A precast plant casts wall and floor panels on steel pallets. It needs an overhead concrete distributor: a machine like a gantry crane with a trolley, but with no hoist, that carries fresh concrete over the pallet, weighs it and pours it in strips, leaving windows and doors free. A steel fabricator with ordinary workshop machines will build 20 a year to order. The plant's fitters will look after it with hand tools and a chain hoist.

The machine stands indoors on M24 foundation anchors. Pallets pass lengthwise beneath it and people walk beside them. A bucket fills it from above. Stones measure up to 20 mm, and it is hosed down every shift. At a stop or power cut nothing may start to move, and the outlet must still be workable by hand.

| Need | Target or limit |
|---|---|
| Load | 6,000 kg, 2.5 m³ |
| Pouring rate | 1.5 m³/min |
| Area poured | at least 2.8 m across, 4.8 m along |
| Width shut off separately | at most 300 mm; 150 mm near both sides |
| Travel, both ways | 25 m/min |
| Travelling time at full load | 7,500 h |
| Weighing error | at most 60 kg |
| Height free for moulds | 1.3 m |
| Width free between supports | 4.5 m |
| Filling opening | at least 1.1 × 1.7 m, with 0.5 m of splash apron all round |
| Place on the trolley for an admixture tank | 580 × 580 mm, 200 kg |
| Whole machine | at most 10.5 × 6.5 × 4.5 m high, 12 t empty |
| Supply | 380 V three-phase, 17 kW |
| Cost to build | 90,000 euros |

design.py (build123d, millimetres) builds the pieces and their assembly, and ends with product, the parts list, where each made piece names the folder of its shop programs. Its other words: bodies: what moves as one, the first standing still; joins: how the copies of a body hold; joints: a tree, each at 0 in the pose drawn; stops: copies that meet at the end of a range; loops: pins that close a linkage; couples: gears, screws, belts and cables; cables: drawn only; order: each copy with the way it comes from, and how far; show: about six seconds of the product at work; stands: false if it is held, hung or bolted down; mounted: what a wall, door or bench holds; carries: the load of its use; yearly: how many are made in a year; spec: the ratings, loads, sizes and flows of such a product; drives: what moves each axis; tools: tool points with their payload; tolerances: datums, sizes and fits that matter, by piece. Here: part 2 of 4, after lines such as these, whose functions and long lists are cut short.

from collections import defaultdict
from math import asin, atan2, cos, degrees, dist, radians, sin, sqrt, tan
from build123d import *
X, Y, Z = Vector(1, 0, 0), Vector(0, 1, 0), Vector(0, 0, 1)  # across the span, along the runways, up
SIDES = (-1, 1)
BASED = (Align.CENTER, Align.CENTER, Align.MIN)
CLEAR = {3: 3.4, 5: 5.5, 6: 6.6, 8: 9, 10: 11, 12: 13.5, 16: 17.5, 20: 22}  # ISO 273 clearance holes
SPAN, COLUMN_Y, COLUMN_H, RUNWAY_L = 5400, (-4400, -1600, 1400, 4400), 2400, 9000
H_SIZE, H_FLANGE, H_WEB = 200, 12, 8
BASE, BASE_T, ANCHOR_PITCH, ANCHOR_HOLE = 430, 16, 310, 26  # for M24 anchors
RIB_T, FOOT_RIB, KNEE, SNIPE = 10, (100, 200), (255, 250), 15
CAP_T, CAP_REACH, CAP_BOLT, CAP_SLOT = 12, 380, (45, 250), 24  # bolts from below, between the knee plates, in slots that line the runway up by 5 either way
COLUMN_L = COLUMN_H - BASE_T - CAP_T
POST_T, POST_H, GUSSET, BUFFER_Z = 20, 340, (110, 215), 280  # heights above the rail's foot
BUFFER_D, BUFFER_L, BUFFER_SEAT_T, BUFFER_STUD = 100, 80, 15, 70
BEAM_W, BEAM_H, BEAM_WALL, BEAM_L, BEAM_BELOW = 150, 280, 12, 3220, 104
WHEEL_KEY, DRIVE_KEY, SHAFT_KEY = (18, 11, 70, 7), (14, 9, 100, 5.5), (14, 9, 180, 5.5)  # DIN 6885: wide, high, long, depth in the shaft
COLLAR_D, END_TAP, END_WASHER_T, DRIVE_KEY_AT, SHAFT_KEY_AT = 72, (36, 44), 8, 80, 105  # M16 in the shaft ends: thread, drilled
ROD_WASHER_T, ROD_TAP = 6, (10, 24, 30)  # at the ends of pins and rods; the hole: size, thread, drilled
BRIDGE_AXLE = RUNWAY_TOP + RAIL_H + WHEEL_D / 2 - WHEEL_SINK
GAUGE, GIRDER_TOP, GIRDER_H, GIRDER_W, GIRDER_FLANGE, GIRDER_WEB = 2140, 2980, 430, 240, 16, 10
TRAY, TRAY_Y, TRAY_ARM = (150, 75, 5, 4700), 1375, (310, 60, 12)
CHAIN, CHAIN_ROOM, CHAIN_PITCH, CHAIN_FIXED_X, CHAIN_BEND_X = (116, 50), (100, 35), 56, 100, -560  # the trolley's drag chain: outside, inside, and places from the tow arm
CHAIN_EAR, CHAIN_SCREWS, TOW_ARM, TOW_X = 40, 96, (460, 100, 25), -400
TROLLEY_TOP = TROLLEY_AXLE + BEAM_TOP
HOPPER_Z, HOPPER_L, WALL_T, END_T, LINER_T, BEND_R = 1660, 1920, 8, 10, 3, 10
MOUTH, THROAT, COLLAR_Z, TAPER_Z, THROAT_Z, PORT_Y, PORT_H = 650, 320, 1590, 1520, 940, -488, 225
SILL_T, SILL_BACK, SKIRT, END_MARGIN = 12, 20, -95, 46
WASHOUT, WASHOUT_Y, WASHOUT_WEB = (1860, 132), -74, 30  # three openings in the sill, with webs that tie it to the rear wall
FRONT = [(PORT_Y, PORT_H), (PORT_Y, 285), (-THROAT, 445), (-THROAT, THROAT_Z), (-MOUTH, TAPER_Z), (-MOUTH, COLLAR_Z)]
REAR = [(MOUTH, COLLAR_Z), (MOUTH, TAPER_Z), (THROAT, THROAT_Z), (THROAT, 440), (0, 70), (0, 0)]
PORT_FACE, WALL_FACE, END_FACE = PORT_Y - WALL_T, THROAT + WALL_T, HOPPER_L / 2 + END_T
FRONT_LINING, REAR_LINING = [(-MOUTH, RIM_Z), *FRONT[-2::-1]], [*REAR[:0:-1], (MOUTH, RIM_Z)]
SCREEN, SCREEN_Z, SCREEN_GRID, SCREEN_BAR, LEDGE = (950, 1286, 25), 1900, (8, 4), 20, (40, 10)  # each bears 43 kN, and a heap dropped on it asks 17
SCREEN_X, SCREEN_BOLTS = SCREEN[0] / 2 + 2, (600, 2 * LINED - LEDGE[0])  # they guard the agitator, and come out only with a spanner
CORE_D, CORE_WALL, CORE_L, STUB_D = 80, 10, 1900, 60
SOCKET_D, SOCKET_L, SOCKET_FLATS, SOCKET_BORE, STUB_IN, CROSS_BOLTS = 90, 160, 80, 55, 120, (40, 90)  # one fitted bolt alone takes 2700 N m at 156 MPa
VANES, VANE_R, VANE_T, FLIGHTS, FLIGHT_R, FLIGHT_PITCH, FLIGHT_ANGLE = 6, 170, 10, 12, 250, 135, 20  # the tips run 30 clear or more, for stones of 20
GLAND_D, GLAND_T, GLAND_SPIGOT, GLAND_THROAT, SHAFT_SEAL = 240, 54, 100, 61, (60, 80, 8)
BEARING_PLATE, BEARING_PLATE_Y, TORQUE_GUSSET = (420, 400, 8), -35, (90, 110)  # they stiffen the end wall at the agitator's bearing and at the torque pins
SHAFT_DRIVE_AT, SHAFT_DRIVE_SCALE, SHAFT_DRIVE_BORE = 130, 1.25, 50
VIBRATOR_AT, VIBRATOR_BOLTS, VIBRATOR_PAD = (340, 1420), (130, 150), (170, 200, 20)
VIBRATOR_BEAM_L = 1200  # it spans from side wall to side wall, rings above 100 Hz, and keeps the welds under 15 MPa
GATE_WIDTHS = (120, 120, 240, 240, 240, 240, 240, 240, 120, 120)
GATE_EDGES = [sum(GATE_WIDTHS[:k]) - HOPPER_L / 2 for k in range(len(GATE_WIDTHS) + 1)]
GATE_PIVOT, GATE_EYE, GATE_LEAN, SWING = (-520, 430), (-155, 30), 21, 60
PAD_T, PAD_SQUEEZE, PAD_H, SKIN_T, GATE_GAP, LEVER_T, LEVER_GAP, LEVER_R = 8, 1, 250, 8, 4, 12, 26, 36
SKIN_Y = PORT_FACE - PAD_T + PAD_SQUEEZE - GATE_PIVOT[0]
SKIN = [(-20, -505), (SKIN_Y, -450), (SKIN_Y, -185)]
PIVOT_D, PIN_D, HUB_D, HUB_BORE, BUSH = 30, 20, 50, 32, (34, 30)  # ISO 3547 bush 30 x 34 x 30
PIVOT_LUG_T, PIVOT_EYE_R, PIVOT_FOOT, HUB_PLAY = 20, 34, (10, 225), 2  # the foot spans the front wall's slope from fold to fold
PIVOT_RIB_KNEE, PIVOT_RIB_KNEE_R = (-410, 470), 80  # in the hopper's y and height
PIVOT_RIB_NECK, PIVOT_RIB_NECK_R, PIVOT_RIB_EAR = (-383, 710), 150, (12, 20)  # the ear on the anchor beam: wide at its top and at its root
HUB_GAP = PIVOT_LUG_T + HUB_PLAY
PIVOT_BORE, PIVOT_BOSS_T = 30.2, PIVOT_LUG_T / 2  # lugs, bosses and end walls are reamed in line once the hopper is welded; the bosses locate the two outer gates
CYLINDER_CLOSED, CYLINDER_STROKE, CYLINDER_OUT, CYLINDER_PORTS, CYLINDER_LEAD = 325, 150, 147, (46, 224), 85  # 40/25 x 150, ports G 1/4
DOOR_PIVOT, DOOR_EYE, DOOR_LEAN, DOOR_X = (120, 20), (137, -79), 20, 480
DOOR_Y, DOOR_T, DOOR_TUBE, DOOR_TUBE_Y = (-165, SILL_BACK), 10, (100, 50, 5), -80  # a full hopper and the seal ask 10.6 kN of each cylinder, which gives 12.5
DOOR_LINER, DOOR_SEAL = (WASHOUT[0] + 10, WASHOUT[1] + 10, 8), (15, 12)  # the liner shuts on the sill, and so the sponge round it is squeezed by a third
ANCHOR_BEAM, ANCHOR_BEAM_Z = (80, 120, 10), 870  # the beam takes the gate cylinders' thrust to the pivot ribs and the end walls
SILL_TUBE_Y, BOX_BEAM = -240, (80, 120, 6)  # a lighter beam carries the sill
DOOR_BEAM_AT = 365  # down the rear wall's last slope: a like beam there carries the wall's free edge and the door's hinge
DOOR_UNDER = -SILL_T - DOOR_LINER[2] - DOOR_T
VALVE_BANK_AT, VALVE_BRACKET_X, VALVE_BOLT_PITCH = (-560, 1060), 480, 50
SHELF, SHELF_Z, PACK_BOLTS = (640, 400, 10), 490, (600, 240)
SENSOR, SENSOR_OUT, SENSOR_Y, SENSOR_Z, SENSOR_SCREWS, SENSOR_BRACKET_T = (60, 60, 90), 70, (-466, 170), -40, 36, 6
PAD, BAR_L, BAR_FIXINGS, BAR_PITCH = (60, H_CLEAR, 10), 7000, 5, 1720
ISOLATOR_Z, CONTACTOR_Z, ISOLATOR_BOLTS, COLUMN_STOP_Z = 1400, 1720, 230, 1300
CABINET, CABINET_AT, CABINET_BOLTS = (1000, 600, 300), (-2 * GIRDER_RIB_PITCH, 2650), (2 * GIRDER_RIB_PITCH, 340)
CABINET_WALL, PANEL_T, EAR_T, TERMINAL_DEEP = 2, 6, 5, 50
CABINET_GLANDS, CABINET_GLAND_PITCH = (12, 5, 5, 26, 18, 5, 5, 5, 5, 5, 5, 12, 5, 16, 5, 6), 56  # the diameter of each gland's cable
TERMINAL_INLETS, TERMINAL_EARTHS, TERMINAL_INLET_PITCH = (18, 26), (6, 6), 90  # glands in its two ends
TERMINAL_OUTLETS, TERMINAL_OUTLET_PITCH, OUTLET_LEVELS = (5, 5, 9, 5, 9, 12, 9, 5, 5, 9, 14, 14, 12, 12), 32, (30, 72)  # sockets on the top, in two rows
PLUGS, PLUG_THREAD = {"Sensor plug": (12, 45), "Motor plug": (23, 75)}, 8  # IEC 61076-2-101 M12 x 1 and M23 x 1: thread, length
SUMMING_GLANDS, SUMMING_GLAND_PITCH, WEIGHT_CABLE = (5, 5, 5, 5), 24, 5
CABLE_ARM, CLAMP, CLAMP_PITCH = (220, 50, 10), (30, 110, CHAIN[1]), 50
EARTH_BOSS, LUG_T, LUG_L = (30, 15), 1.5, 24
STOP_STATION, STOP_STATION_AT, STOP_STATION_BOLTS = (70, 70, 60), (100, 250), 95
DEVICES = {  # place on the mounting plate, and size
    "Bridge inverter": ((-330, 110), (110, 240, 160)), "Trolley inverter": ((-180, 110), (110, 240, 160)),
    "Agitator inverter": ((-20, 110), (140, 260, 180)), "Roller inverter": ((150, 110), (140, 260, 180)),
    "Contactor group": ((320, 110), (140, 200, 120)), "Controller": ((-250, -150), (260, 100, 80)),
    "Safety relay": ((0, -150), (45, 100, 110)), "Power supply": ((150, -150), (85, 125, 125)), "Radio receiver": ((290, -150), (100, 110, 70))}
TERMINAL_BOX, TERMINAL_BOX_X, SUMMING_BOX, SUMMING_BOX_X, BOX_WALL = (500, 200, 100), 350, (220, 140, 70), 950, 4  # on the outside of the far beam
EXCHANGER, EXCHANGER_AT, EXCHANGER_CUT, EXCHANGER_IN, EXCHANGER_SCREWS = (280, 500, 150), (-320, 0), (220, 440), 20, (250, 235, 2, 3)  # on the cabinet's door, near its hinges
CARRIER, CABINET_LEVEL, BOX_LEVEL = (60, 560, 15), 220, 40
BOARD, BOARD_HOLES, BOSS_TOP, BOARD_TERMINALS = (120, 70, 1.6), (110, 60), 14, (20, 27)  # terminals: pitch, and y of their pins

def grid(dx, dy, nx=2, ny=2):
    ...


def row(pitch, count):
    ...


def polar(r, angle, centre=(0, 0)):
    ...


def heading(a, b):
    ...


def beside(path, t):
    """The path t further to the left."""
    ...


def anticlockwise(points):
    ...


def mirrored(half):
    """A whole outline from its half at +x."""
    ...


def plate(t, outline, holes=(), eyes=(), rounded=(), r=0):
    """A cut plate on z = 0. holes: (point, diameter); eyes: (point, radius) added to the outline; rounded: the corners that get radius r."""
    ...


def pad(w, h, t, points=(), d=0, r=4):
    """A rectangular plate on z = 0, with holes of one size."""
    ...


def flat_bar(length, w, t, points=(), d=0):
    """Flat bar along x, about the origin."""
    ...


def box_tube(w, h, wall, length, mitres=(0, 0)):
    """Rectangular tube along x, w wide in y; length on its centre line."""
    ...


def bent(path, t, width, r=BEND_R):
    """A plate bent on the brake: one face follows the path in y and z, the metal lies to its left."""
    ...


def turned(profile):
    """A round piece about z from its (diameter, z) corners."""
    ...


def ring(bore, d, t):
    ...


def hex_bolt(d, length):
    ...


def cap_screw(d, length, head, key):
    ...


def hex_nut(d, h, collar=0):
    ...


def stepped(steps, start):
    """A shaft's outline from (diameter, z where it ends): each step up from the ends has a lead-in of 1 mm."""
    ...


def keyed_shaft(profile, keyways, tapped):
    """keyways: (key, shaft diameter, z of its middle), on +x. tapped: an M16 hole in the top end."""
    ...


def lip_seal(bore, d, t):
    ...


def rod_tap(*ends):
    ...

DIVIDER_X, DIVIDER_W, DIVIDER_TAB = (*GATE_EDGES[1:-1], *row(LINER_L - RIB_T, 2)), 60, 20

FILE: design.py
def make_inlet_screen():
    """Its bars along the ledges are twice as wide, for the bolts."""
    cell = (SCREEN[0] - SCREEN_BAR) / SCREEN_GRID[0], (SCREEN[1] - 3 * SCREEN_BAR) / SCREEN_GRID[1]
    with BuildPart() as part:
        with BuildSketch():
            RectangleRounded(*SCREEN[:2], 10)
            with GridLocations(*cell, *SCREEN_GRID):
                RectangleRounded(cell[0] - SCREEN_BAR, cell[1] - SCREEN_BAR, 10, mode=Mode.SUBTRACT)
            with Locations(*grid(*SCREEN_BOLTS)):
                Circle(CLEAR[12] / 2, mode=Mode.SUBTRACT)
        extrude(amount=SCREEN[2])
    return part.part


def make_sill():
    """The whole floor of the hopper, in one plane for the door's seal."""
    pitch = (WASHOUT[0] + WASHOUT_WEB) / 3
    with BuildPart() as part:
        with BuildSketch():
            Polygon(*mirrored([(HOPPER_L / 2, PORT_FACE), (HOPPER_L / 2, SILL_BACK)]), align=None)
            with Locations(*[(x, WASHOUT_Y) for x in row(pitch, 3)]):
                RectangleRounded(pitch - WASHOUT_WEB, WASHOUT[1], 10, mode=Mode.SUBTRACT)
        extrude(amount=SILL_T)
    return part.part


def make_port_divider():
    """It hangs the sill from the front wall: its tab is welded into the wall's slot and ground flush, and its tongue to the lining's slope."""
    knee, slope = beside(FRONT_LINING, LINER_T)[-2], heading(*FRONT[1:3])
    tip, back = polar(130, slope, knee), PORT_FACE + DIVIDER_W
    tongue = [polar(15, slope - 90, tip), tip, polar(8, slope, knee), (knee[0], knee[1] - 8), (knee[0], PORT_H + DIVIDER_TAB)]
    return plate(RIB_T, [(PORT_FACE, 0), (back, 0), (back, knee[1]), *tongue, (PORT_FACE, PORT_H + DIVIDER_TAB)])


# ---------------------------------------------------------------- Agitator and discharge roller

CORE_HOLES = [s * (CORE_L / 2 - d) for s in SIDES for d in CROSS_BOLTS]
CORE_TUBE_L = CORE_L - 2 * SOCKET_L


def make_shaft_tube():
    with BuildPart() as part:
        with BuildSketch(Plane.YZ):
            Circle(CORE_D / 2)
            Circle(CORE_D / 2 - CORE_WALL, mode=Mode.SUBTRACT)
        extrude(amount=CORE_TUBE_L / 2, both=True)
    return part.part


# Its mouth is at z = 0, and its back is bevelled for the weld to the tube
SOCKET_FLOOR, SOCKET_FLAT_L = -STUB_IN - 2, sum(CROSS_BOLTS)
SOCKET = [(0, -SOCKET_L), (CORE_D - 2 * CORE_WALL + 4, -SOCKET_L), (SOCKET_D, 13 - SOCKET_L), (SOCKET_D, -1), (SOCKET_D - 2, 0), (SOCKET_BORE + 2, 0), (SOCKET_BORE, -1), (SOCKET_BORE, SOCKET_FLOOR), (0, SOCKET_FLOOR)]


def cross_holes(mouth):
    with Locations(*[Plane.YZ * Location((0, mouth - d)) for d in CROSS_BOLTS]):
        Hole(PIN_D / 2)


def make_shaft_socket():
    with BuildPart() as part:
        add(turned(SOCKET))
        with GridLocations(SOCKET_FLATS + 20, 0, 2, 1):  # flats for the bolts' heads and nuts
            Box(20, SOCKET_D, SOCKET_FLAT_L, align=(Align.CENTER, Align.CENTER, Align.MAX), mode=Mode.SUBTRACT)
        cross_holes(0)
    return part.part


def make_roller_vane():
    """Its root is relieved at the ends, for a spanner on the cross bolts."""
    relief = CORE_TUBE_L / 2 - 10
    return plate(VANE_T, mirrored([(relief - 30, CORE_D / 2), (relief, 70), (CORE_L / 2, 70), (CORE_L / 2, VANE_R)]))


def make_agitator_flight():
    root, seat = CORE_D / 2 + 0.15, 56
    with BuildPart() as part:
        with BuildSketch():
            Circle(FLIGHT_R)
            Polygon((0, 0), polar(2 * FLIGHT_R, 35), polar(2 * FLIGHT_R, 145), align=None, mode=Mode.INTERSECT)
            with Locations((0, root - seat)):
                Circle(seat, mode=Mode.SUBTRACT)
        extrude(amount=VANE_T)
    return part.part


# Stub shafts: z = 0 at the outer face of the end wall
TUBE_END = CORE_L / 2 - END_FACE
STUB_SEATS = (SOCKET_BORE - 0.03, STUB_D + 0.02, SHAFT_DRIVE_BORE - 0.02)  # ground: g6 in the socket, m6 under seals and bearing, h7 in the gearbox
SEAL_LEAD, SEAL_TRACK = 7, (-13, 36)  # a cone of 20 degrees leads the seals onto their hardened track, and the cross holes pass clear of their lips
STUB_KEYWAYS = [(SHAFT_KEY, SHAFT_DRIVE_BORE, SHAFT_DRIVE_AT + SHAFT_KEY_AT)]


def stub_profile(*steps):
    return [*stepped([(STUB_SEATS[0], TUBE_END)], TUBE_END - STUB_IN)[:3], (STUB_SEATS[0], TUBE_END), (STUB_SEATS[1], TUBE_END + SEAL_LEAD), *stepped(steps, TUBE_END)[3:]]


IDLE_STUB = stub_profile((STUB_SEATS[1], 115))
DRIVE_STUB = stub_profile((STUB_SEATS[1], SHAFT_DRIVE_AT), (STUB_SEATS[2], SHAFT_DRIVE_AT + 215))


def stub_shaft(profile, keyways):
    with BuildPart() as part:
        add(keyed_shaft(profile, keyways, bool(keyways)))
        cross_holes(TUBE_END)
    return part.part


def make_idle_stub_shaft():
    return stub_shaft(IDLE_STUB, [])


def make_drive_stub_shaft():
    return stub_shaft(DRIVE_STUB, STUB_KEYWAYS)


# Its spigot fills the holes in wall and liner. Throat, seals' seat and the recess that centres the bearing are bored in line with the opposite housing's, in the welded hopper.
GLAND_FLOOR, GREASE_Z, DRAIN_Z, GLAND_PORT, GLAND_TAP = 8, 19, 35, 7, (30, 38)
GLAND_IN, PILOT_D, PILOT_FLOOR = -END_T - LINER_T, 135, GLAND_T - 13
GLAND = [(GLAND_THROAT, GLAND_IN), (GLAND_SPIGOT - 2, GLAND_IN), (GLAND_SPIGOT, GLAND_IN + 1), (GLAND_SPIGOT, 0), (GLAND_D, 0), (GLAND_D, GLAND_T - 2), (GLAND_D - 4, GLAND_T),
         (PILOT_D + 2, GLAND_T), (PILOT_D, GLAND_T - 1), (PILOT_D, PILOT_FLOOR), (SHAFT_SEAL[1] + 2, PILOT_FLOOR), (SHAFT_SEAL[1], PILOT_FLOOR - 1), (SHAFT_SEAL[1], GLAND_FLOOR), (GLAND_THROAT, GLAND_FLOOR)]
NIPPLE_D, PORT_MOUTH = 10, 14
CIRCLIP_Z, CIRCLIP_GROOVE = 2 * GREASE_Z - GLAND_FLOOR, (83.5, 2.65)  # a circlip holds the outer seal against the grease
CIRCLIP_T, CIRCLIP_W, CIRCLIP_LUG, CIRCLIP_HOLE, CIRCLIP_GAP = 2.5, 7, 8.5, 3, 10  # DIN 472, 80 x 2.5


def make_seal_housing():
    """Both seals open toward the concrete. Grease goes in between them from +y, lifts the inner lip and flushes the throat; what gets past the outer one drains out at -y."""
    with BuildPart() as part:
        add(turned(GLAND))
        with Locations((0, 0, CIRCLIP_Z)):
            Cylinder(CIRCLIP_GROOVE[0] / 2, CIRCLIP_GROOVE[1], align=BASED, mode=Mode.SUBTRACT)
        with Locations(*[(x, y, GLAND_T) for x, y in grid(UCF_E, UCF_E)]):
            Hole(16 / 2, GLAND_TAP[0])
            Hole(14 / 2, GLAND_TAP[1])
        with Locations(Plane((0, GLAND_D / 2, GREASE_Z), z_dir=Y)):
            CounterBoreHole(GLAND_PORT / 2, NIPPLE_D / 2, PORT_MOUTH, GLAND_D / 2)
        with Locations(Plane((0, -GLAND_D / 2, DRAIN_Z), z_dir=-Y)):
            Hole(GLAND_PORT / 2, GLAND_D / 2)
    return part.part


def make_bearing_plate():
    return pad(*BEARING_PLATE, [(-BEARING_PLATE_Y, 0)], GLAND_D + 1, r=15)


def make_grease_nipple():
    return turned([(0, -7), (NIPPLE_D, -7), (NIPPLE_D, 0), (12, 0), (12, 4), (5, 6), (6.5, 10), (4, 12), (0, 12)])


def make_shaft_seal():
    return lip_seal(*SHAFT_SEAL)


def make_seal_circlip():
    """As it sits in its groove, with its gap at -y, over the drain."""
    outer = CIRCLIP_GROOVE[0] / 2
    reach, aside = outer - CIRCLIP_LUG + CIRCLIP_HOLE, CIRCLIP_GAP / 2 + CIRCLIP_HOLE  # a plier hole, from the middle of the ring and of the gap
    turn = asin(aside / reach)
    with BuildPart() as part:
        with BuildSketch() as flat:
            Circle(outer + CIRCLIP_W)
            with Locations((0, -0.2 * CIRCLIP_W)):
                Circle(outer - 0.8 * CIRCLIP_W, mode=Mode.SUBTRACT)  # the ring thins toward its lugs
            with Locations(Rot(0, 0, degrees(turn)) * Pos(-CIRCLIP_GAP / 4, -outer)):
                Rectangle(2 * CIRCLIP_HOLE + CIRCLIP_GAP / 2, 2 * CIRCLIP_LUG)
            mirror(about=Plane.YZ)
            Circle(outer, mode=Mode.INTERSECT)
            Rectangle(CIRCLIP_GAP, 2 * outer, align=(Align.CENTER, Align.MAX), mode=Mode.SUBTRACT)
            fillet(flat.vertices(), 0.2 * CIRCLIP_W)
            with Locations(*[(s * aside, -reach * cos(turn)) for s in SIDES]):
                Circle(CIRCLIP_HOLE / 2, mode=Mode.SUBTRACT)
        extrude(amount=CIRCLIP_T)
    return part.part


# Piloted flange bearing unit UCFC212, as sold
UCF_A = 195  # diameter of the flange
UCF_W = 136  # hub diameter at the flange
UCF_E = 113.1  # bolt spacing
UCF_HOLE = 19  # bolt hole
UCF_G = 15  # flange thickness
UCF_HUB = 36  # height of the housing
UCF_PILOT = 12  # length of the spigot
UCF_I = 17  # height of the bearing's middle
UCF_BORE = 60  # shaft diameter
UCF_SEAT = 110  # ball seat of the insert
UCF_B = 65.1  # inner ring's length
UCF_SHORT = 25.4  # inner ring from the middle to its short end
UCF_BO = 27  # insert's outer ring width
UCF_RIM = 75.6  # inner ring's outside
UCF_GRUB = 10  # two grub screws, 120 degrees apart
UCF_KEY = 5  # hexagon key for them
UCF_END = 10  # grub screws from the long end


def make_flange_bearing_housing():
    pilot = PILOT_D - 0.05
    with BuildPart() as housing:
        add(turned([(0, -UCF_PILOT), (pilot - 2, -UCF_PILOT), (pilot, 1 - UCF_PILOT), (pilot, 0), (UCF_A, 0), (UCF_A, UCF_G - 1), (UCF_A - 2, UCF_G), (UCF_W - 6, UCF_G), (UCF_W - 12, UCF_HUB), (0, UCF_HUB)]))
        with Locations(Plane((0, 0, (UCF_G + UCF_HUB) / 2), z_dir=-Y)):  # the grease nipple
            Cylinder(3.5, UCF_W / 2 + 4, align=BASED)
            Cylinder(2.2, UCF_W / 2 + 8, align=BASED)
        with Locations((0, 0, UCF_I)):
            Sphere(UCF_SEAT / 2 + 0.05, mode=Mode.SUBTRACT)  # the insert swivels in this seat
            Box(UCF_SEAT + 0.2, UCF_BO + 0.6, UCF_SEAT, align=(Align.CENTER, Align.CENTER, Align.MAX), mode=Mode.SUBTRACT)  # it goes in here, turned on edge
        with GridLocations(UCF_E, UCF_E, 2, 2):
            Hole(UCF_HOLE / 2)
    return housing.part


def make_flange_bearing_outer_ring():
    with BuildPart() as ring:
        Sphere(UCF_SEAT / 2)
        Cylinder(UCF_SEAT, UCF_BO, mode=Mode.INTERSECT)
        Cylinder(UCF_RIM / 2 + 0.05, UCF_BO, mode=Mode.SUBTRACT)
        with Locations((0, 0, -UCF_BO / 2), (0, 0, UCF_BO / 2)):
            Cylinder(0.2 * UCF_RIM + 0.3 * UCF_SEAT, 2.4, mode=Mode.SUBTRACT)  # the seals lie a little deep
    return Pos(0, 0, UCF_I) * ring.part


def make_flange_bearing_inner_ring():
    with BuildPart() as ring:
        Cylinder(UCF_RIM / 2, UCF_B, align=(Align.CENTER, Align.CENTER, Align.MIN))
        chamfer(ring.edges().filter_by(GeomType.CIRCLE), 0.6)
        Cylinder(UCF_BORE / 2, 3 * UCF_B, mode=Mode.SUBTRACT)
        for turn in (-100, 20):
            side = Pos(0, 0, UCF_B - UCF_END) * Rot(0, 0, turn) * Pos(UCF_RIM / 2, 0, 0) * Rot(0, 90, 0)
            with Locations(side):
                Cylinder(UCF_GRUB / 2, 1.6, mode=Mode.SUBTRACT)  # a grub screw, just under the surface
            with BuildSketch(Plane(side)):
                RegularPolygon(UCF_KEY / sqrt(3), 6)
            extrude(amount=-3, mode=Mode.SUBTRACT)
    return Pos(0, 0, UCF_I - UCF_SHORT) * ring.part


def make_vibrator_beam():
    return box_tube(*BOX_BEAM, VIBRATOR_BEAM_L)


def make_vibrator_pad():
    return pad(*VIBRATOR_PAD, grid(*VIBRATOR_BOLTS), 12, r=10)


def make_vibrator():
    with BuildPart() as part:
        add(pad(*VIBRATOR_PAD[:2], 16, grid(*VIBRATOR_BOLTS), CLEAR[12], r=15))
        with Locations(Plane((0, 0, 70), x_dir=X, z_dir=Y)):
            add(turned([(0, -150), (80, -150), (100, -138), (100, 138), (80, 150), (0, 150)]))
        with BuildSketch(*[Plane.XZ.offset(y - 6) for y in row(50, 3)]):
            with Locations((0, 68)):
                RectangleRounded(112, 116, 14)
        extrude(amount=12)
    return part.part


# ---------------------------------------------------------------- Gates and washout door

WIDE, NARROW = max(GATE_WIDTHS), min(GATE_WIDTHS)


def make_wide_gate_skin():
    return bent(SKIN, SKIN_T, WIDE - GATE_GAP)


def make_narrow_gate_skin():
    return bent(SKIN, SKIN_T, NARROW - GATE_GAP)


def make_wide_gate_pad():
    return pad(WIDE - GATE_GAP, PAD_H, PAD_T, r=0)


def make_narrow_gate_pad():
    return pad(NARROW - GATE_GAP, PAD_H, PAD_T, r=0)


def lever(eye, tail):
    """A link from the hub to the cylinder's eye, and a tail that is welded to the flap."""
    with BuildPart() as part:
        with BuildSketch():
            SlotCenterPoint((eye[0] / 2, eye[1] / 2), eye, 2 * LEVER_R)
            Polygon(*anticlockwise(tail), align=None)
            Circle(HUB_D / 2 + 0.2, mode=Mode.SUBTRACT)
            with Locations(eye):
                Circle(PIN_D / 2, mode=Mode.SUBTRACT)
        extrude(amount=LEVER_T)
    return part.part


def make_gate_lever():
    back = SKIN_Y - SKIN_T
    return lever(GATE_EYE, [(back, 0), (back, -430), (-38, -400), (-65, -165), (GATE_EYE[0] - 15, GATE_EYE[1])])


def make_door_lever():
    front, top = DOOR_TUBE_Y + DOOR_TUBE[0] / 2 - DOOR_PIVOT[0], DOOR_UNDER - DOOR_PIVOT[1]
    return lever(DOOR_EYE, [(front, top), (front, top - DOOR_TUBE[1]), (DOOR_EYE[0], top - 60), (0, 0), (-80, top)])


def hub(length, through=0):
    """through: the diameter of a plain bore, in place of two seats with shoulders."""
    seat = [(through, length / 2 - (BUSH[0] + 1 - through))] if through else [(HUB_BORE, length / 2 - BUSH[1]), (BUSH[0], length / 2 - BUSH[1]), (BUSH[0], length / 2 - 1)]
    half = [*seat, (BUSH[0] + 1, length / 2), (HUB_D - 2, length / 2), (HUB_D, length / 2 - 1)]
    return [*half, *[(d, -z) for d, z in half[::-1]]]


def make_wide_hub():
    return turned(hub(WIDE - HUB_GAP))


def make_narrow_hub():
    """Reamed right through for its bushes once its levers are welded on"""
    return turned(hub(NARROW - HUB_GAP, BUSH[0]))


def make_pivot_bush():
    return ring(PIVOT_D + 0.07, BUSH[0] + 0.05, BUSH[1])


PIVOT_L, PIVOT_LEAD = 2 * END_FACE + 1, 2


def make_pivot_rod():
    with BuildPart() as part:
        Cylinder(PIVOT_D / 2, PIVOT_L)
        chamfer(part.edges().filter_by(GeomType.CIRCLE), PIVOT_LEAD)
        rod_tap(Plane.XY.offset(PIVOT_L / 2), Plane.YX.offset(PIVOT_L / 2))
    return part.part


def make_pivot_boss():
    return ring(PIVOT_BORE, HUB_D, PIVOT_BOSS_T)


def make_rod_washer():
    return ring(CLEAR[10], 42, ROD_WASHER_T)


def on_slope(path, k, along):
    """A point on the outside of a wall, so far along its k-th panel."""
    outside = beside(path, WALL_T)
    return polar(along, heading(*outside[k:k + 2]), outside[k])


def half_flat(tube):
    """Half the face between the tube's round corners."""
    return tube[1] / 2 - 2 * tube[2]


def pivot_lug(back, rounds=()):
    """back: the outline from the foot round to the eye; rounds: (corner, radius)."""
    y, z = GATE_PIVOT
    with BuildPart() as part:
        with BuildSketch() as sketch:
            Polygon((y - 25, z - 15), on_slope(FRONT, 1, PIVOT_FOOT[0]), *back, (y - 10, z + 28), align=None)
            for corner, radius in rounds:
                fillet(sketch.vertices().sort_by_distance((*corner, 0))[0], radius)
            with Locations(GATE_PIVOT):
                Circle(PIVOT_EYE_R)
                Circle(PIVOT_BORE / 2, mode=Mode.SUBTRACT)
        extrude(amount=PIVOT_LUG_T)
    return part.part


def make_pivot_lug():
    return pivot_lug([on_slope(FRONT, 1, PIVOT_FOOT[1])])


def make_pivot_rib():
    """It runs up the wall, under the anchor beam and up its face, and so ties the pivot rod to the cylinders' anchors"""
    fold, face = beside(FRONT, WALL_T)[2], -WALL_FACE - ANCHOR_BEAM[0]
    under, top = ANCHOR_BEAM_Z - ANCHOR_BEAM[1] / 2, ANCHOR_BEAM_Z + half_flat(ANCHOR_BEAM)
    ear = [(face, top), (face - PIVOT_RIB_EAR[0], top), (face - PIVOT_RIB_EAR[1], under + ANCHOR_BEAM[2])]
    rounds = [(fold, BEND_R), ((face, under), 2 * ANCHOR_BEAM[2]), (PIVOT_RIB_NECK, PIVOT_RIB_NECK_R), (PIVOT_RIB_KNEE, PIVOT_RIB_KNEE_R)]
    return pivot_lug([fold, (-WALL_FACE, under), (face, under), *ear, PIVOT_RIB_NECK, PIVOT_RIB_KNEE], rounds)


def anchor(pivot, eye, lean):
    """Where a cylinder hangs, with its flap shut."""
    return polar(CYLINDER_CLOSED + CYLINDER_OUT, 90 - lean, (pivot[0] + eye[0], pivot[1] + eye[1]))


GATE_ANCHOR, DOOR_ANCHOR, ANCHOR_R = anchor(GATE_PIVOT, GATE_EYE, GATE_LEAN), anchor(DOOR_PIVOT, DOOR_EYE, DOOR_LEAN), 22


def make_anchor_beam():
    return box_tube(*ANCHOR_BEAM, HOPPER_L)


def make_gate_anchor_lug():
    (y, z), face, flat = GATE_ANCHOR, -WALL_FACE - ANCHOR_BEAM[0], half_flat(ANCHOR_BEAM)
    return plate(LEVER_T, [(y, z + 20), (face, ANCHOR_BEAM_Z + flat), (face, ANCHOR_BEAM_Z - flat), (y + 30, z - 20), (y, z - 20)], [(GATE_ANCHOR, PIN_D)], eyes=[(GATE_ANCHOR, ANCHOR_R)])


def make_door_anchor_lug():
    """It reaches from one fold of the wall to the next."""
    (y, z), top = DOOR_ANCHOR, THROAT_Z - 15
    return plate(LEVER_T, [(y - 15, z - 10), (WALL_FACE, REAR[3][1] + 10), (WALL_FACE, top), (WALL_FACE + 15, top), (y + 20, z + 5)], [(DOOR_ANCHOR, PIN_D)], eyes=[(DOOR_ANCHOR, ANCHOR_R)])


def on_door_beam(out, down=0):
    return polar(out, heading(*REAR[3:5]) + 90, on_slope(REAR, 3, DOOR_BEAM_AT + down))


def make_door_beam():
    return box_tube(*BOX_BEAM, HOPPER_L)


def make_door_lug():
    (y, z), face = DOOR_PIVOT, [on_door_beam(BOX_BEAM[0], s * half_flat(BOX_BEAM)) for s in SIDES]
    return plate(RIB_T, [(y + 30, z), *face, (y - 30, z + 10)], [(DOOR_PIVOT, PIVOT_BORE)], eyes=[(DOOR_PIVOT, PIVOT_EYE_R)])


DOOR_L, DOOR_TUBE_L, DOOR_W = HOPPER_L - 4, HOPPER_L - 24, DOOR_Y[1] - DOOR_Y[0]


def make_door_plate():
    return pad(DOOR_L, DOOR_W, DOOR_T)


def make_door_liner():
    return pad(*DOOR_LINER)


def make_door_seal():
    (length, width, _), (wide, thick) = DOOR_LINER, DOOR_SEAL
    with BuildPart() as part:
        with BuildSketch():
            Rectangle(length + 2 * wide, width + 2 * wide)
            Rectangle(length, width, mode=Mode.SUBTRACT)
        extrude(amount=thick)
    return part.part


def make_door_stiffener():
    return box_tube(*DOOR_TUBE, DOOR_TUBE_L)


def make_sill_stiffener():
    return make_door_beam()


def cylinder_eye(x, way):
    with BuildPart() as part:
        with BuildSketch(Plane.XZ):
            with Locations((x, 0)):
                Circle(20)
                with Locations((way * 12, 0)):
                    Rectangle(24, 32)
                Circle(PIN_D / 2 + 0.05, mode=Mode.SUBTRACT)
        extrude(amount=12.5, both=True)
    return part.part


def make_cylinder_barrel():
    """Rear pin along y at the origin, rod toward +x, ports toward +z."""
    front = CYLINDER_CLOSED - 36
    with BuildPart() as part:
        with Locations(Plane.YZ):
            add(turned([(0, 24), (46, 24), (50, 26), (50, front - 2), (46, front), (25.1, front), (25.1, front - 65), (40, front - 65), (40, 42), (0, 42)]))
        add(cylinder_eye(0, 1))
        with Locations(*[(x, 0, 21) for x in CYLINDER_PORTS]):
            Cylinder(10.6, 14, align=BASED)
        with Locations((CYLINDER_LEAD, 0, 21)):  # gland for the stroke sensor's lead
            Cylinder(7, 14, align=BASED)
    return part.part


def make_cylinder_rod():
    """Drawn with the cylinder closed."""
    with BuildPart() as part:
        with Locations(Plane.YZ):
            add(turned([(0, 42), (39.9, 42), (39.9, 74), (25, 74), (25, CYLINDER_CLOSED - 22), (0, CYLINDER_CLOSED - 22)]))
        add(cylinder_eye(CYLINDER_CLOSED, -1))
    return part.part


PIN_GRIP, PIN_THREAD = LEVER_GAP + 2 * LEVER_T, 22


def shoulder_screw(grip):
    """ISO 7379, shoulder 20, thread M16."""
    with BuildPart() as part:
        add(turned([(0, 14), (30, 14), (30, 0), (PIN_D - 0.03, 0), (PIN_D - 0.03, -grip), (16, -grip), (16, -grip - PIN_THREAD), (0, -grip - PIN_THREAD)]))
        with BuildSketch(Plane.XY.offset(14)):
            RegularPolygon(5, 6, major_radius=False)
        extrude(amount=-8, mode=Mode.SUBTRACT)
    return part.part


def make_eye_pin():
    return shoulder_screw(PIN_GRIP)


# ---------------------------------------------------------------- Hydraulics and electrics

def make_shelf():
    return pad(*SHELF, grid(*PACK_BOLTS), 10)


def make_shelf_bracket():
    return plate(RIB_T, [(0, 0), (SHELF[1] - 20, 0), (SHELF[1] - 20, -15), (40, -110), (0, -45)])


PUMP_X = -170


def make_power_pack():
    with BuildPart() as part:
        add(pad(SHELF[0], 300, 6, grid(*PACK_BOLTS), CLEAR[10]))
        with BuildSketch(Plane.XY.offset(6)):  # tank
            RectangleRounded(540, 300, 20)
        extrude(amount=300)
        with Locations((PUMP_X, 40, 306)):  # pump motor
            add(turned([(0, 0), (200, 0), (200, 40), (170, 40), (180, 60), (180, 320), (140, 350), (0, 350)]))
            with Locations((0, 115, 200)):  # its terminal box
                Box(100, 70, 108)
        with Locations((PUMP_X, 160, 560)):  # cable gland
            Cylinder(12, 16, align=BASED)
        with Locations((30, 45, 306)):  # accumulator
            add(turned([(0, 0), (50, 0), (50, 30), (190, 90), (190, 270), (50, 340), (0, 340)]))
        with Locations((190, 0, 306)):  # filter, relief and unloading valves, pressure switch and door valve
            Box(120, 200, 90, align=BASED)
        with Locations(Plane((30, 150, 250), x_dir=X, z_dir=Y)):  # the accumulator's safety block, with gauge and dump valve
            Box(160, 80, 50, align=BASED)
            with Locations((-40, 0, 50)):
                Cylinder(63 / 2, 28, align=BASED)
            with Locations((45, 0, 50)):
                Cylinder(18, 45, align=BASED)
        with Locations((-130, 175, 100)):  # hand pump, with the socket for its lever
            Box(60, 60, 50, align=BASED)
            Cylinder(20, 130, align=BASED)
            Cylinder(11, 190, align=BASED)
    return part.part


GATE_X = [(a + b) / 2 for a, b in zip(GATE_EDGES, GATE_EDGES[1:])]
VALVE_BANK_L = HOPPER_L - 20
VALVE_BOLTS = grid(2 * VALVE_BRACKET_X, VALVE_BOLT_PITCH)


def make_valve_bank():
    with BuildPart() as part:
        Box(VALVE_BANK_L, 80, 50, align=BASED)
        with Locations(*[(x, 0, 50) for x in GATE_X]):  # ISO 4401 size 03: the plate with checks and throttles, and the valve on it
            Box(46, 76, 40, align=BASED)
            Box(44, 70, 90, align=BASED)
        with Locations(*[Plane((x, 0, 115), z_dir=Y) for x in GATE_X]):  # two coils, each with a push pin for working it by hand
            Cylinder(20, 140)
            Cylinder(6, 150)
        with Locations((0, 0, 50)):  # fieldbus node
            Box(160, 60, 60, align=BASED)
        with Locations(*VALVE_BOLTS):
            Hole(CLEAR[10] / 2)
    return part.part


VALVE_BRACKET_RISE = (VALVE_BANK_AT[1] - beside(FRONT, WALL_T)[3][1]) / sin(radians(heading(*FRONT[3:5])))
VALVE_BRACKET = ([on_slope(FRONT, 3, VALVE_BRACKET_RISE - 100), on_slope(FRONT, 3, VALVE_BRACKET_RISE), (VALVE_BANK_AT[0] - 50, VALVE_BANK_AT[1])], 12, 80, 18)
VALVE_BRACKET_HOLES = [(0, VALVE_BANK_AT[0] + y, VALVE_BANK_AT[1]) for y in row(VALVE_BOLT_PITCH, 2)]


def make_valve_bracket():
    """Its foot lies on the hopper's sloping wall."""
    with BuildPart() as part:
        add(bent(*VALVE_BRACKET))
        with Locations(*VALVE_BRACKET_HOLES):
            Hole(10 / 2)
    return part.part


SENSOR_HOLES = grid(0, SENSOR_SCREWS, 1, 2)


def make_sensor_bracket():
    """About its scanner; the end wall is at -x."""
    outline = [(-SENSOR_OUT, -SENSOR[1] / 2), (SENSOR[0] / 2, -SENSOR[1] / 2), (SENSOR[0] / 2, SENSOR[1] / 2), (-SENSOR_OUT, SENSOR[1] / 2)]
    return plate(SENSOR_BRACKET_T, outline, [(p, CLEAR[8]) for p in SENSOR_HOLES], rounded=outline[1:3], r=8)


def make_obstacle_sensor():
    """It hangs from z = 0, with its round window lowest."""
    with BuildPart() as part:
        with BuildSketch():
            RectangleRounded(*SENSOR[:2], 8)
        extrude(amount=-55)
        with Locations((0, 0, -55)):
            Cone(20, 26, SENSOR[2] - 55, align=(Align.CENTER, Align.CENTER, Align.MAX))
        with Locations(*SENSOR_HOLES):
            Hole(8 / 2, 12)
    return part.part


def make_mounting_pad():
    return pad(*PAD, [(0, 0)], 8, r=0)


BAR_T, BAR_POLES = 30, (-45, -20, 20, 45)


def make_conductor_bar():
    with BuildPart() as part:
        Box(BAR_L, 120, BAR_T, align=BASED)
        with Locations(*[(0, y, BAR_T) for y in BAR_POLES]):  # three phases and earth, each deep in its groove
            Box(BAR_L, 9, 30, mode=Mode.SUBTRACT)
        with Locations(*[(x, 0, BAR_T) for x in row(BAR_PITCH, BAR_FIXINGS)]):
            CounterBoreHole(CLEAR[8] / 2, 9, BAR_T - 11)
    return part.part


COLLECTOR_BOLTS = [(BAR_T + 50, y) for y in row(70, 2)]  # out from the runway, up


def make_current_collector():
    with BuildPart() as part:
        with Locations((40, 0, BAR_T + 10)):
            Box(80, 120, 70, align=BASED)
        with Locations(*[(45, y, BAR_T - 15) for y in BAR_POLES]):
            Box(60, 6, 25, align=BASED)
        with Locations(*[Plane((0, y, z), z_dir=-X) for z, y in COLLECTOR_BOLTS]):
            Hole(8 / 2, 16)
    return part.part


def make_collector_arm():
    wall, top = (BEAM_W - H_SIZE) / 2, BRIDGE_AXLE - COLUMN_H - H_SIZE / 2
    return plate(RIB_T, [(wall, top + 80), (wall, top - 70), (55, top - 100), (55, -60), (110, -60), (110, top)], [(p, CLEAR[8]) for p in COLLECTOR_BOLTS])


def device(w, h, deep, pitch, screw=5):
    """A housed unit on z = 0, with an ear above and below, and its terminals along the lower edge."""
    with BuildPart() as part:
        add(pad(min(w, 40), pitch + 16, EAR_T, grid(0, pitch, 1, 2), CLEAR[screw]))
        with BuildSketch():
            RectangleRounded(w, h, 5)
        extrude(amount=deep)
        with Locations((0, -h / 2, deep)):
            Box(w - 12, 60, 2 * TERMINAL_DEEP, mode=Mode.SUBTRACT)
    return part.part


def cabinet_device(name):
    w, h, deep = DEVICES[name][1]
    return device(w, h, deep, h + 20)


DEVICE_SCREWS = [(x, y + dy) for (x, y), (_, h, _) in DEVICES.values() for dy in row(h + 20, 2)]


def make_bridge_inverter():
    return cabinet_device("Bridge inverter")


def make_trolley_inverter():
    return cabinet_device("Trolley inverter")


def make_agitator_inverter():
    return cabinet_device("Agitator inverter")


def make_roller_inverter():
    return cabinet_device("Roller inverter")


def make_contactor_group():
    return cabinet_device("Contactor group")


def make_controller():
    return cabinet_device("Controller")


def make_safety_relay():
    return cabinet_device("Safety relay")


def make_power_supply():
    return cabinet_device("Power supply")

def make_radio_receiver():
    return cabinet_device("Radio receiver")


def make_stop_contactor():
    with BuildPart() as part:
        add(device(170, 200, 130, ISOLATOR_BOLTS, 8))
        with Locations((0, -40, 130)):  # reset button
            Cylinder(15, 12, align=BASED)
    return part.part


def make_isolator():
    with BuildPart() as part:
        add(device(130, 200, 100, ISOLATOR_BOLTS, 8))
        with Locations((0, 20, 100)):
            Cylinder(32, 8, align=BASED)
            Box(14, 70, 34, align=BASED)
    return part.part


def lid_screws(size):
    return grid(size[0] - 24, size[1] - 24)


def enclosure(size, wall, level, glands):
    """An open box on z = 0 with tapped corner posts. glands: (the way that their wall faces, the diameters of their cables, pitch); they stand level high."""
    w, h, deep = size
    with BuildPart() as part:
        Box(w, h, deep, align=BASED)
        with BuildSketch(Plane.XY.offset(wall)):
            Rectangle(w - 2 * wall, h - 2 * wall)
            with Locations(*lid_screws(size)):
                Rectangle(24, 24, mode=Mode.SUBTRACT)
        extrude(amount=deep, mode=Mode.SUBTRACT)
        with Locations(*[(x, y, deep) for x, y in lid_screws(size)]):
            Hole(5 / 2, 16)
        for out, cables, pitch in glands:
            for d, k in zip(cables, row(pitch, len(cables))):
                with Locations(Plane((out.X * w / 2, k, level) if out.X else (k, out.Y * h / 2, level), z_dir=out)):
                    Cylinder(d / 2 + 5, 16, align=BASED)
                    Hole(d / 2 + 0.25, 17)
    return part.part


DOOR_HINGES, KNUCKLE, HINGE_PIN = [(-CABINET[0] / 2 - 8, y) for y in row(400, 2)], (14, 30), (6, 20)  # lift-off hinges: the door swings on them once its screws are out


def knuckles(z, up, leaf_z):
    """The upper (1) or lower (-1) halves of the cabinet's hinges."""
    for x, y in DOOR_HINGES:
        with Locations(Plane((x, y, z), z_dir=up * Y)):
            Cylinder(KNUCKLE[0] / 2, KNUCKLE[1], align=BASED)
        with Locations((x + KNUCKLE[0] / 2, y + up * KNUCKLE[1] / 2, leaf_z)):
            Box(6, KNUCKLE[1], CABINET_WALL)


def make_cabinet():
    axis = CABINET[2] + CABINET_WALL / 2
    with BuildPart() as part:
        add(enclosure(CABINET, CABINET_WALL, CABINET_LEVEL, [(-Y, CABINET_GLANDS, CABINET_GLAND_PITCH)]))
        with Locations(*grid(*CABINET_BOLTS)):
            Hole(CLEAR[10] / 2, 5)
        knuckles(axis, -1, CABINET[2] - CABINET_WALL)
        with Locations(*[Plane((x, y, axis), z_dir=Y) for x, y in DOOR_HINGES]):
            Cylinder(HINGE_PIN[0] / 2, HINGE_PIN[1], align=BASED)
    return part.part


STOP_BUTTON_AT, AERIAL_AT, BEACON_AT = (380, -180), (0, 200), (60, -220)
EXCHANGER_HOLES = [(EXCHANGER_AT[0] + dx, EXCHANGER_AT[1] + dy) for dx, dy in grid(*EXCHANGER_SCREWS)]


def make_cabinet_door():
    with BuildPart() as part:
        add(pad(*CABINET[:2], CABINET_WALL, lid_screws(CABINET) + EXCHANGER_HOLES, CLEAR[5]))
        with Locations(EXCHANGER_AT):
            Box(*EXCHANGER_CUT, 3 * CABINET_WALL, mode=Mode.SUBTRACT)
        with Locations(STOP_BUTTON_AT, AERIAL_AT, BEACON_AT):
            Hole(22.3 / 2)  # IEC 60947-5-1 panel hole
        knuckles(CABINET_WALL / 2, 1, CABINET_WALL / 2)
        with Locations(*[Plane((x, y, CABINET_WALL / 2), z_dir=-Y) for x, y in DOOR_HINGES]):
            Hole(HINGE_PIN[0] / 2 + 0.1, HINGE_PIN[1] + 2)
    return part.part


def make_heat_exchanger():
    """It stands on z = 0. The cabinet's air goes through the two ports in its spigot, the hall's through the louvres, and they never meet. Its fans aren't drawn"""
    with BuildPart() as part:
        add(pad(*EXCHANGER, r=10))
        with BuildSketch():
            Rectangle(EXCHANGER_CUT[0] - 1, EXCHANGER_CUT[1] - 1)
            with GridLocations(0, 200, 1, 2):
                Circle(60, mode=Mode.SUBTRACT)
        extrude(amount=-EXCHANGER_IN)
        with Locations(*[(0, y, EXCHANGER[2]) for y in row(20, 20)]):
            Box(EXCHANGER[0] - 60, 8, 10, mode=Mode.SUBTRACT)
        with Locations(*[Plane((x, y, 0), z_dir=-Z) for x, y in grid(*EXCHANGER_SCREWS)]):  # blind, so that no water follows the screws
            Hole(5 / 2, 12)
    return part.part


def make_stop_button():
    return turned([(0, -45), (21, -45), (21, -12), (22, -12), (22, 0), (30, 0), (30, 12), (24, 12), (24, 20), (40, 20), (40, 28), (30, 33), (0, 34)])


def make_stop_button_nut():
    return ring(22, 30, 6)


def make_aerial():
    return turned([(0, -15), (22, -15), (22, 0), (80, 0), (80, 12), (60, 22), (0, 24)])


def make_aerial_nut():
    return make_stop_button_nut()


def make_beacon():
    return turned([(0, -15), (22, -15), (22, 0), (75, 0), (75, 30), (70, 32), (66, 80), (40, 95), (0, 98)])


def make_beacon_nut():
    return make_stop_button_nut()


def make_stop_station():
    with BuildPart() as part:
        add(pad(40, STOP_STATION_BOLTS + 18, EAR_T, grid(0, STOP_STATION_BOLTS, 1, 2), CLEAR[8]))
        add(pad(*STOP_STATION, r=6))
        with Locations((0, 0, STOP_STATION[2])):
            add(turned([(0, 0), (30, 0), (30, 12), (24, 12), (24, 20), (40, 20), (40, 28), (30, 33), (0, 34)]))
    return part.part


def make_stop_station_pad():
    return pad(50, STOP_STATION_BOLTS + 30, RIB_T, grid(0, STOP_STATION_BOLTS, 1, 2), 8)


def make_column_stop_pad():
    return make_stop_station_pad()


PANEL = (CABINET[0] - 70, CABINET[1] - 70)


def make_mounting_plate():
    outline = mirrored([(PANEL[0] / 2, -PANEL[1] / 2), (PANEL[0] / 2, PANEL[1] / 2)])
    return plate(PANEL_T, outline, [*[(p, CLEAR[10]) for p in grid(*CABINET_BOLTS)], *[(p, 5) for p in DEVICE_SCREWS]], rounded=outline, r=5)


def make_cabinet_carrier():
    return pad(*CARRIER, grid(0, CABINET_BOLTS[1], 1, 2), 10)


def junction_box(size, glands):
    with BuildPart() as part:
        add(enclosure(size, BOX_WALL, BOX_LEVEL, glands))
        add(pad(size[0] + 60, 40, BOX_WALL + 2, grid(size[0] + 30, 0, 2, 1), CLEAR[8]))
        with Locations(*grid(*BOARD_HOLES)):
            Cylinder(4, BOSS_TOP, align=BASED)
        with Locations(*[(x, y, BOSS_TOP) for x, y in grid(*BOARD_HOLES)]):
            Hole(3 / 2, 9)
    return part.part


# Each socket: its plug, and where it stands along the box and out from its back
OUTLETS = [("Sensor plug" if d <= 5 else "Motor plug", x, OUTLET_LEVELS[k % 2]) for k, (d, x) in enumerate(zip(TERMINAL_OUTLETS, row(-TERMINAL_OUTLET_PITCH, len(TERMINAL_OUTLETS))))]
OUTLET_NECK = 8


def outlet_face(x, level):
    return Plane((x, TERMINAL_BOX[1] / 2 + OUTLET_NECK, level), x_dir=X, z_dir=Y)


def make_terminal_box():
    with BuildPart() as part:
        add(junction_box(TERMINAL_BOX, [(X, TERMINAL_INLETS, TERMINAL_INLET_PITCH), (-X, TERMINAL_EARTHS, TERMINAL_INLET_PITCH), (-Y, [WEIGHT_CABLE], 0)]))
        for name, x, level in OUTLETS:
            d = PLUGS[name][0]
            with Locations(outlet_face(x, level)):
                Cylinder(d / 2 + 3, OUTLET_NECK, align=(Align.CENTER, Align.CENTER, Align.MAX))
                Cylinder(d / 2, PLUG_THREAD, align=BASED)
    return part.part


def plug(name):
    """Its coupling nut stands on z = 0. Pins and key aren't drawn"""
    d, length = PLUGS[name]
    return turned([(d, 0), (d + 4, 0), (d + 4, 16), (d + 2, 16), (d + 2, length - 12), (d - 3, length), (0, length), (0, PLUG_THREAD + 1), (d, PLUG_THREAD + 1)])


def make_sensor_plug():
    return plug("Sensor plug")


def make_motor_plug():
    return plug("Motor plug")


def make_summing_box():
    return junction_box(SUMMING_BOX, [(Y, SUMMING_GLANDS, SUMMING_GLAND_PITCH), (-Y, [WEIGHT_CABLE], 0)])


def make_terminal_box_lid():
    return pad(*TERMINAL_BOX[:2], CABINET_WALL, lid_screws(TERMINAL_BOX), CLEAR[5])


def make_summing_box_lid():
    return pad(*SUMMING_BOX[:2], CABINET_WALL, lid_screws(SUMMING_BOX), CLEAR[5])


def make_terminal_strip():
    with BuildPart() as part:
        add(pad(350, BOARD[1], BOARD[2], grid(*BOARD_HOLES), CLEAR[3]))
        with GridLocations(10, 0, 35, 1):
            Box(9, 44, 42, align=BASED)
    return part.part


def make_summing_board():
    return pad(*BOARD, grid(*BOARD_HOLES), 3.2, r=2)


TRAY_FLOOR, TOW_TOP = GIRDER_TOP + TRAY_ARM[2] + TRAY[2], TROLLEY_TOP + TOW_ARM[2]
TOW_Y, CHAIN_MOVING_X = (GAUGE - BEAM_W + TOW_ARM[0]) / 2, -TOW_ARM[1] / 2
CHAIN_R = (TOW_TOP - TRAY_FLOOR) / 2  # 7.7 diameters of the thicker cable


def chain_screws(end):
    return [(end + CHAIN_EAR / 2, y) for y in row(CHAIN_SCREWS, 2)]


TOW_HOLES = [(TRAY_Y - TOW_Y + y, -x) for x, y in chain_screws(CHAIN_MOVING_X)]


def make_tow_arm():
    return flat_bar(*TOW_ARM, TOW_HOLES, 8)


def drag_chain(keep):
    """Its lower run lies on z = 0. The links roll from one run to the other; they are drawn as one, and the lower run and the rest as the unit's two parts"""
    (wide, high), ends = CHAIN, ((CHAIN_FIXED_X, 0), (CHAIN_MOVING_X, 2 * CHAIN_R))
    with BuildLine() as run:
        lower = Line((CHAIN_FIXED_X, 0, high / 2), (CHAIN_BEND_X, 0, high / 2))
        bend = TangentArc(lower @ 1, lower @ 1 + Z * 2 * CHAIN_R, tangent=-X)
        Line(bend @ 1, (CHAIN_MOVING_X, 0, 2 * CHAIN_R + high / 2))
    path = run.wire()
    links = round(path.length / CHAIN_PITCH)
    with BuildPart() as part:
        with BuildSketch(Plane(path @ 0, x_dir=Y, z_dir=-X)):
            Rectangle(wide, high)
            Rectangle(*CHAIN_ROOM, mode=Mode.SUBTRACT)
        sweep(path=path)
        with Locations(*[Plane(path @ ((k + 0.5) / links), x_dir=Y, z_dir=path % ((k + 0.5) / links)) for k in range(links)]):  # open between the cross bars
            Box(CHAIN_ROOM[0], 2 * high, CHAIN_PITCH - 20, mode=Mode.SUBTRACT)
        for x, z in ends:  # end brackets
            with Locations((x + CHAIN_EAR / 2, 0, z)):
                add(pad(CHAIN_EAR, wide, EAR_T, grid(0, CHAIN_SCREWS, 1, 2), CLEAR[8], r=0))
        split(bisect_by=Plane.XY.offset(high + (2 if keep == Keep.TOP else 1)), keep=keep)
    return part.part


def make_drag_chain_lower_run():
    return drag_chain(Keep.BOTTOM)


def make_drag_chain_upper_run():
    return drag_chain(Keep.TOP)


def make_cable_arm():
    return flat_bar(*CABLE_ARM)


def make_cable_clamp():
    """For the two trailing cables, along x. Weld plate, halves and bolt are drawn as one"""
    with BuildPart() as part:
        Box(*CLAMP, align=BASED)
        for d, y in zip(CABINET_GLANDS[3:5], row(CLAMP_PITCH, 2)):
            with Locations(Plane((0, y, CLAMP[2] / 2), z_dir=X)):
                Hole(d / 2 + 0.1)
    return part.part


def make_earth_boss():
    return ring(8, *EARTH_BOSS)


def make_earth_lug():
    """DIN 46234, 8 - 6: its barrel is at +x."""
    with BuildPart() as part:
        with BuildSketch():
            Circle(7)
            Rectangle(LUG_L, 6, align=(Align.MIN, Align.CENTER))
            Circle(8.4 / 2, mode=Mode.SUBTRACT)
        extrude(amount=LUG_T)
        with Locations(Plane((LUG_L - 8, 0, 3.2), z_dir=X)):
            Cylinder(3, 8, align=BASED)
    return part.part


# ---------------------------------------------------------------- Fasteners

def make_flange_bolt():
    """DIN 6921, M12 x 25."""
    with BuildPart() as part:
        with BuildSketch():
            RegularPolygon(16 / 2, 6, major_radius=False)
        extrude(amount=11.5)
        add(turned([(0, -25), (12, -25), (12, 0), (26.6, 0), (26.6, 1.8), (15, 4.2), (0, 4.2)]))
    return part.part


def make_housing_bolt():
    return hex_bolt(12, 60)


def make_foot_bolt():
    return hex_bolt(12, 35)


def make_girder_bolt():
    return hex_bolt(20, 40)


def make_shaft_end_bolt():
    return hex_bolt(16, 40)


def make_flange_bearing_bolt():
    return hex_bolt(16, 40)


def make_cross_bolt():
    return shoulder_screw(SOCKET_FLATS)


def make_bracket_screw():
    return cap_screw(10, 25, 16, 8)


def make_bracket_washer():
    return ring(10.5, 20, 2)


def make_rod_end_bolt():
    return hex_bolt(10, 25)


def make_mounting_bolt():
    return hex_bolt(10, 20)


def make_valve_bank_screw():
    return cap_screw(10, 65, 16, 8)


def make_bar_screw():
    return cap_screw(8, 20, 13, 6)


def make_box_screw():
    return cap_screw(8, 14, 13, 6)


def make_lid_screw():
    return cap_screw(5, 10, 8.5, 4)


def make_board_screw():
    return cap_screw(3, 8, 5.5, 2.5)


def make_lock_nut():
    return hex_nut(16, 14.8, 4.8)


def make_guide_roller_nut():
    return hex_nut(20, 10)


# ---------------------------------------------------------------- Where everything goes, what holds it, and in which order

PLACES, BODIES = defaultdict(list), defaultdict(list, frame=[])
JOINS, JOINTS, LOOPS, COUPLES, DRIVES, STOPS, EARTHS = [], [], [], [], [], [], {}


def on(origin, x=X, z=Z):
    return Location(Plane(origin, x_dir=x, z_dir=z))


def upright(foot, out, t=RIB_T, up=Z):
    """For a plate drawn as (out, up), with its thickness about foot."""
    return on(Vector(foot) - out.cross(up) * t / 2, out, out.cross(up))


def across(x, t=RIB_T, point=(0, 0)):
    """For a plate drawn as (y, z), with its thickness about x."""
    return upright((x, *point), Y, t)


def spot(frame, point=(0, 0, 0)):
    return [round(v, 3) for v in (frame * Pos(*point)).position]


def along(frame, way):
    return [round(v, 5) for v in (frame * Pos(*way)).position - frame.position]


def join(copies, others, how="weld"):
    JOINS.extend([a, b, how] for a in copies for b in others)


class Job:
    """Pieces that are put together in one place, step by step. Places and ways are in the job's own frame."""

    def __init__(self, name, body, frame=Location()):
        self.name, self.body, self.frame, self.steps = name, body, frame, []

    def place(self, piece, places, body=None):
        copies = []
        for at in places if isinstance(places, list) else [places]:
            PLACES[piece].append(self.frame * at)
            copies.append(f"{piece}-{len(PLACES[piece])}")
        BODIES[body or self.body] += copies
        return copies

    def step(self, copies, way, travel=None):
        """way: the side they come from, or a list of moves from their place outward."""
        path = {"path": [along(self.frame, move) for move in way]} if isinstance(way, list) else {"from": along(self.frame, way), "travel": travel or 600}
        self.steps.append({"put": copies, **path})

    def put(self, piece, places, way=Z, to=(), how="weld", body=None, travel=None):
        copies = self.place(piece, places, body)
        self.step(copies, way, travel)
        join(copies, to, how)
        return copies

    def add(self, job, way=Z, travel=None):
        self.steps.append({"group": job.name, "steps": job.steps})
        self.step(["@" + job.name], way, travel)

    def screws(self, piece, face, points, height, lift=0, aside=None):
        """Screws through points of a face, their heads so high above it. Where room is short they come from aside, lift above their place."""
        way = Vector(along(face, Z))
        return self.put(piece, [face * Pos(x, y, height) for x, y in points], [way * lift, aside * 900] if lift else way)


def hinge(name, parent, frame, axis=Z, swing=None):
    JOINTS.append({"name": name, "type": "hinge", "on": parent, "moves": name, "at": spot(frame), "axis": along(frame, axis), **({"range": swing} if swing else {})})


def earth(job, name, face):
    """A tapped boss with a cable lug under its screw. EARTHS keeps the lug's barrel, and a point beyond it."""
    way, top = Vector(along(face, Z)), face * Pos(0, 0, EARTH_BOSS[1])
    boss = job.put("Earth boss", face, way)
    job.put("Earth lug", top, way)
    job.screws("Box screw", top, [(0, 0)], LUG_T)
    EARTHS[name] = [spot(job.frame * top, (LUG_L + out, 0, 3.2)) for out in (60, 0)]
    return boss


def h_section(job, bottom_name, web_name, top_name, x=0):
    """Along the job's x, its middle at x, the web upright."""
    bottom = job.put(bottom_name, Pos(x, 0, -(H_SIZE - H_FLANGE) / 2))
    web = job.put(web_name, on((x, 0, 0), X, Y), Z, bottom)
    return bottom, web, job.put(top_name, Pos(x, 0, (H_SIZE - H_FLANGE) / 2), Z, web)


def end_stop(job, piece, foot, inward, flange, way):
    """Gives the post, and the place of its buffer's seat."""
    post = job.put(piece, on(foot - inward * POST_T, Z.cross(inward), inward), way, flange)
    job.put("Stop gusset", [upright(foot + Y * s * (H_SIZE - RIB_T) / 2, inward) for s in SIDES], Z, post + flange)
    return post, on(foot + Z * BUFFER_Z, Y, inward)


def fit_buffer(job, at):
    way = [Vector(along(at, Z)) * (BUFFER_STUD + 10), Z * 300]
    job.put("Buffer seat", at, way)
    return job.put("Buffer", at * Pos(0, 0, BUFFER_SEAT_T), way)[0]


def on_pad(job, piece, face):
    """A stop station or a range finder, screwed to the pad that stands on the face."""
    job.put(piece, face * Pos(0, 0, RIB_T), Vector(along(face, Z)))
    job.screws("Box screw", face, grid(0, STOP_STATION_BOLTS, 1, 2), RIB_T + EAR_T)


COLUMN_STOP = on((-H_WEB / 2, 0, COLUMN_STOP_Z), -Y, -X)  # between the flanges of each left column, on the side away from the pallet


def column(x, y):
    job = Job(f"column {len(PLACES['Base plate']) + 1}", "frame", Pos(x, y, 0))
    middle, edge = BASE_T + COLUMN_L / 2, (H_SIZE - H_FLANGE) / 2
    base = job.put("Base plate", Location())
    web = job.put("Column web", on((0, 0, middle), Z, X), Z, base)
    flanges = {s: job.put("Column flange", on((0, s * edge, middle), Z, Y), s * Y, base + web) for s in SIDES}
    for s in SIDES:
        ribs = [upright((t * H_SIZE / 2, s * edge, BASE_T), t * X) for t in SIDES] + [upright((t * edge, s * H_SIZE / 2, BASE_T), s * Y) for t in SIDES]
        job.put("Foot rib", ribs, Z, base + flanges[s])
    knees = SIDES if abs(y) < max(COLUMN_Y) else (1 if y < 0 else -1,)
    cap = job.put("Inner cap plate" if len(knees) == 2 else "End cap plate", on((0, 0, COLUMN_H - CAP_T), knees[-1] * X), Z, flanges[-1] + flanges[1])
    for s in knees:
        job.put("Knee plate", [upright((t * (edge - RIB_T), s * H_SIZE / 2, COLUMN_H - CAP_T), s * Y, up=-Z) for t in SIDES], s * Y, cap + flanges[s])
    if (x, y) == (-SPAN / 2, COLUMN_Y[2]):
        job.put("Mounting pad", [on((0, H_SIZE / 2, z + dz), Z, Y) for z in (ISOLATOR_Z, CONTACTOR_Z) for dz in row(ISOLATOR_BOLTS, 2)], Y, flanges[1])
        join(earth(job, "column", on((60, H_SIZE / 2, ISOLATOR_Z - 300), Z, Y)), flanges[1])
    if x < 0:
        job.put("Column stop pad", COLUMN_STOP, -X, web)
        on_pad(job, "Stop station", COLUMN_STOP)
    return job
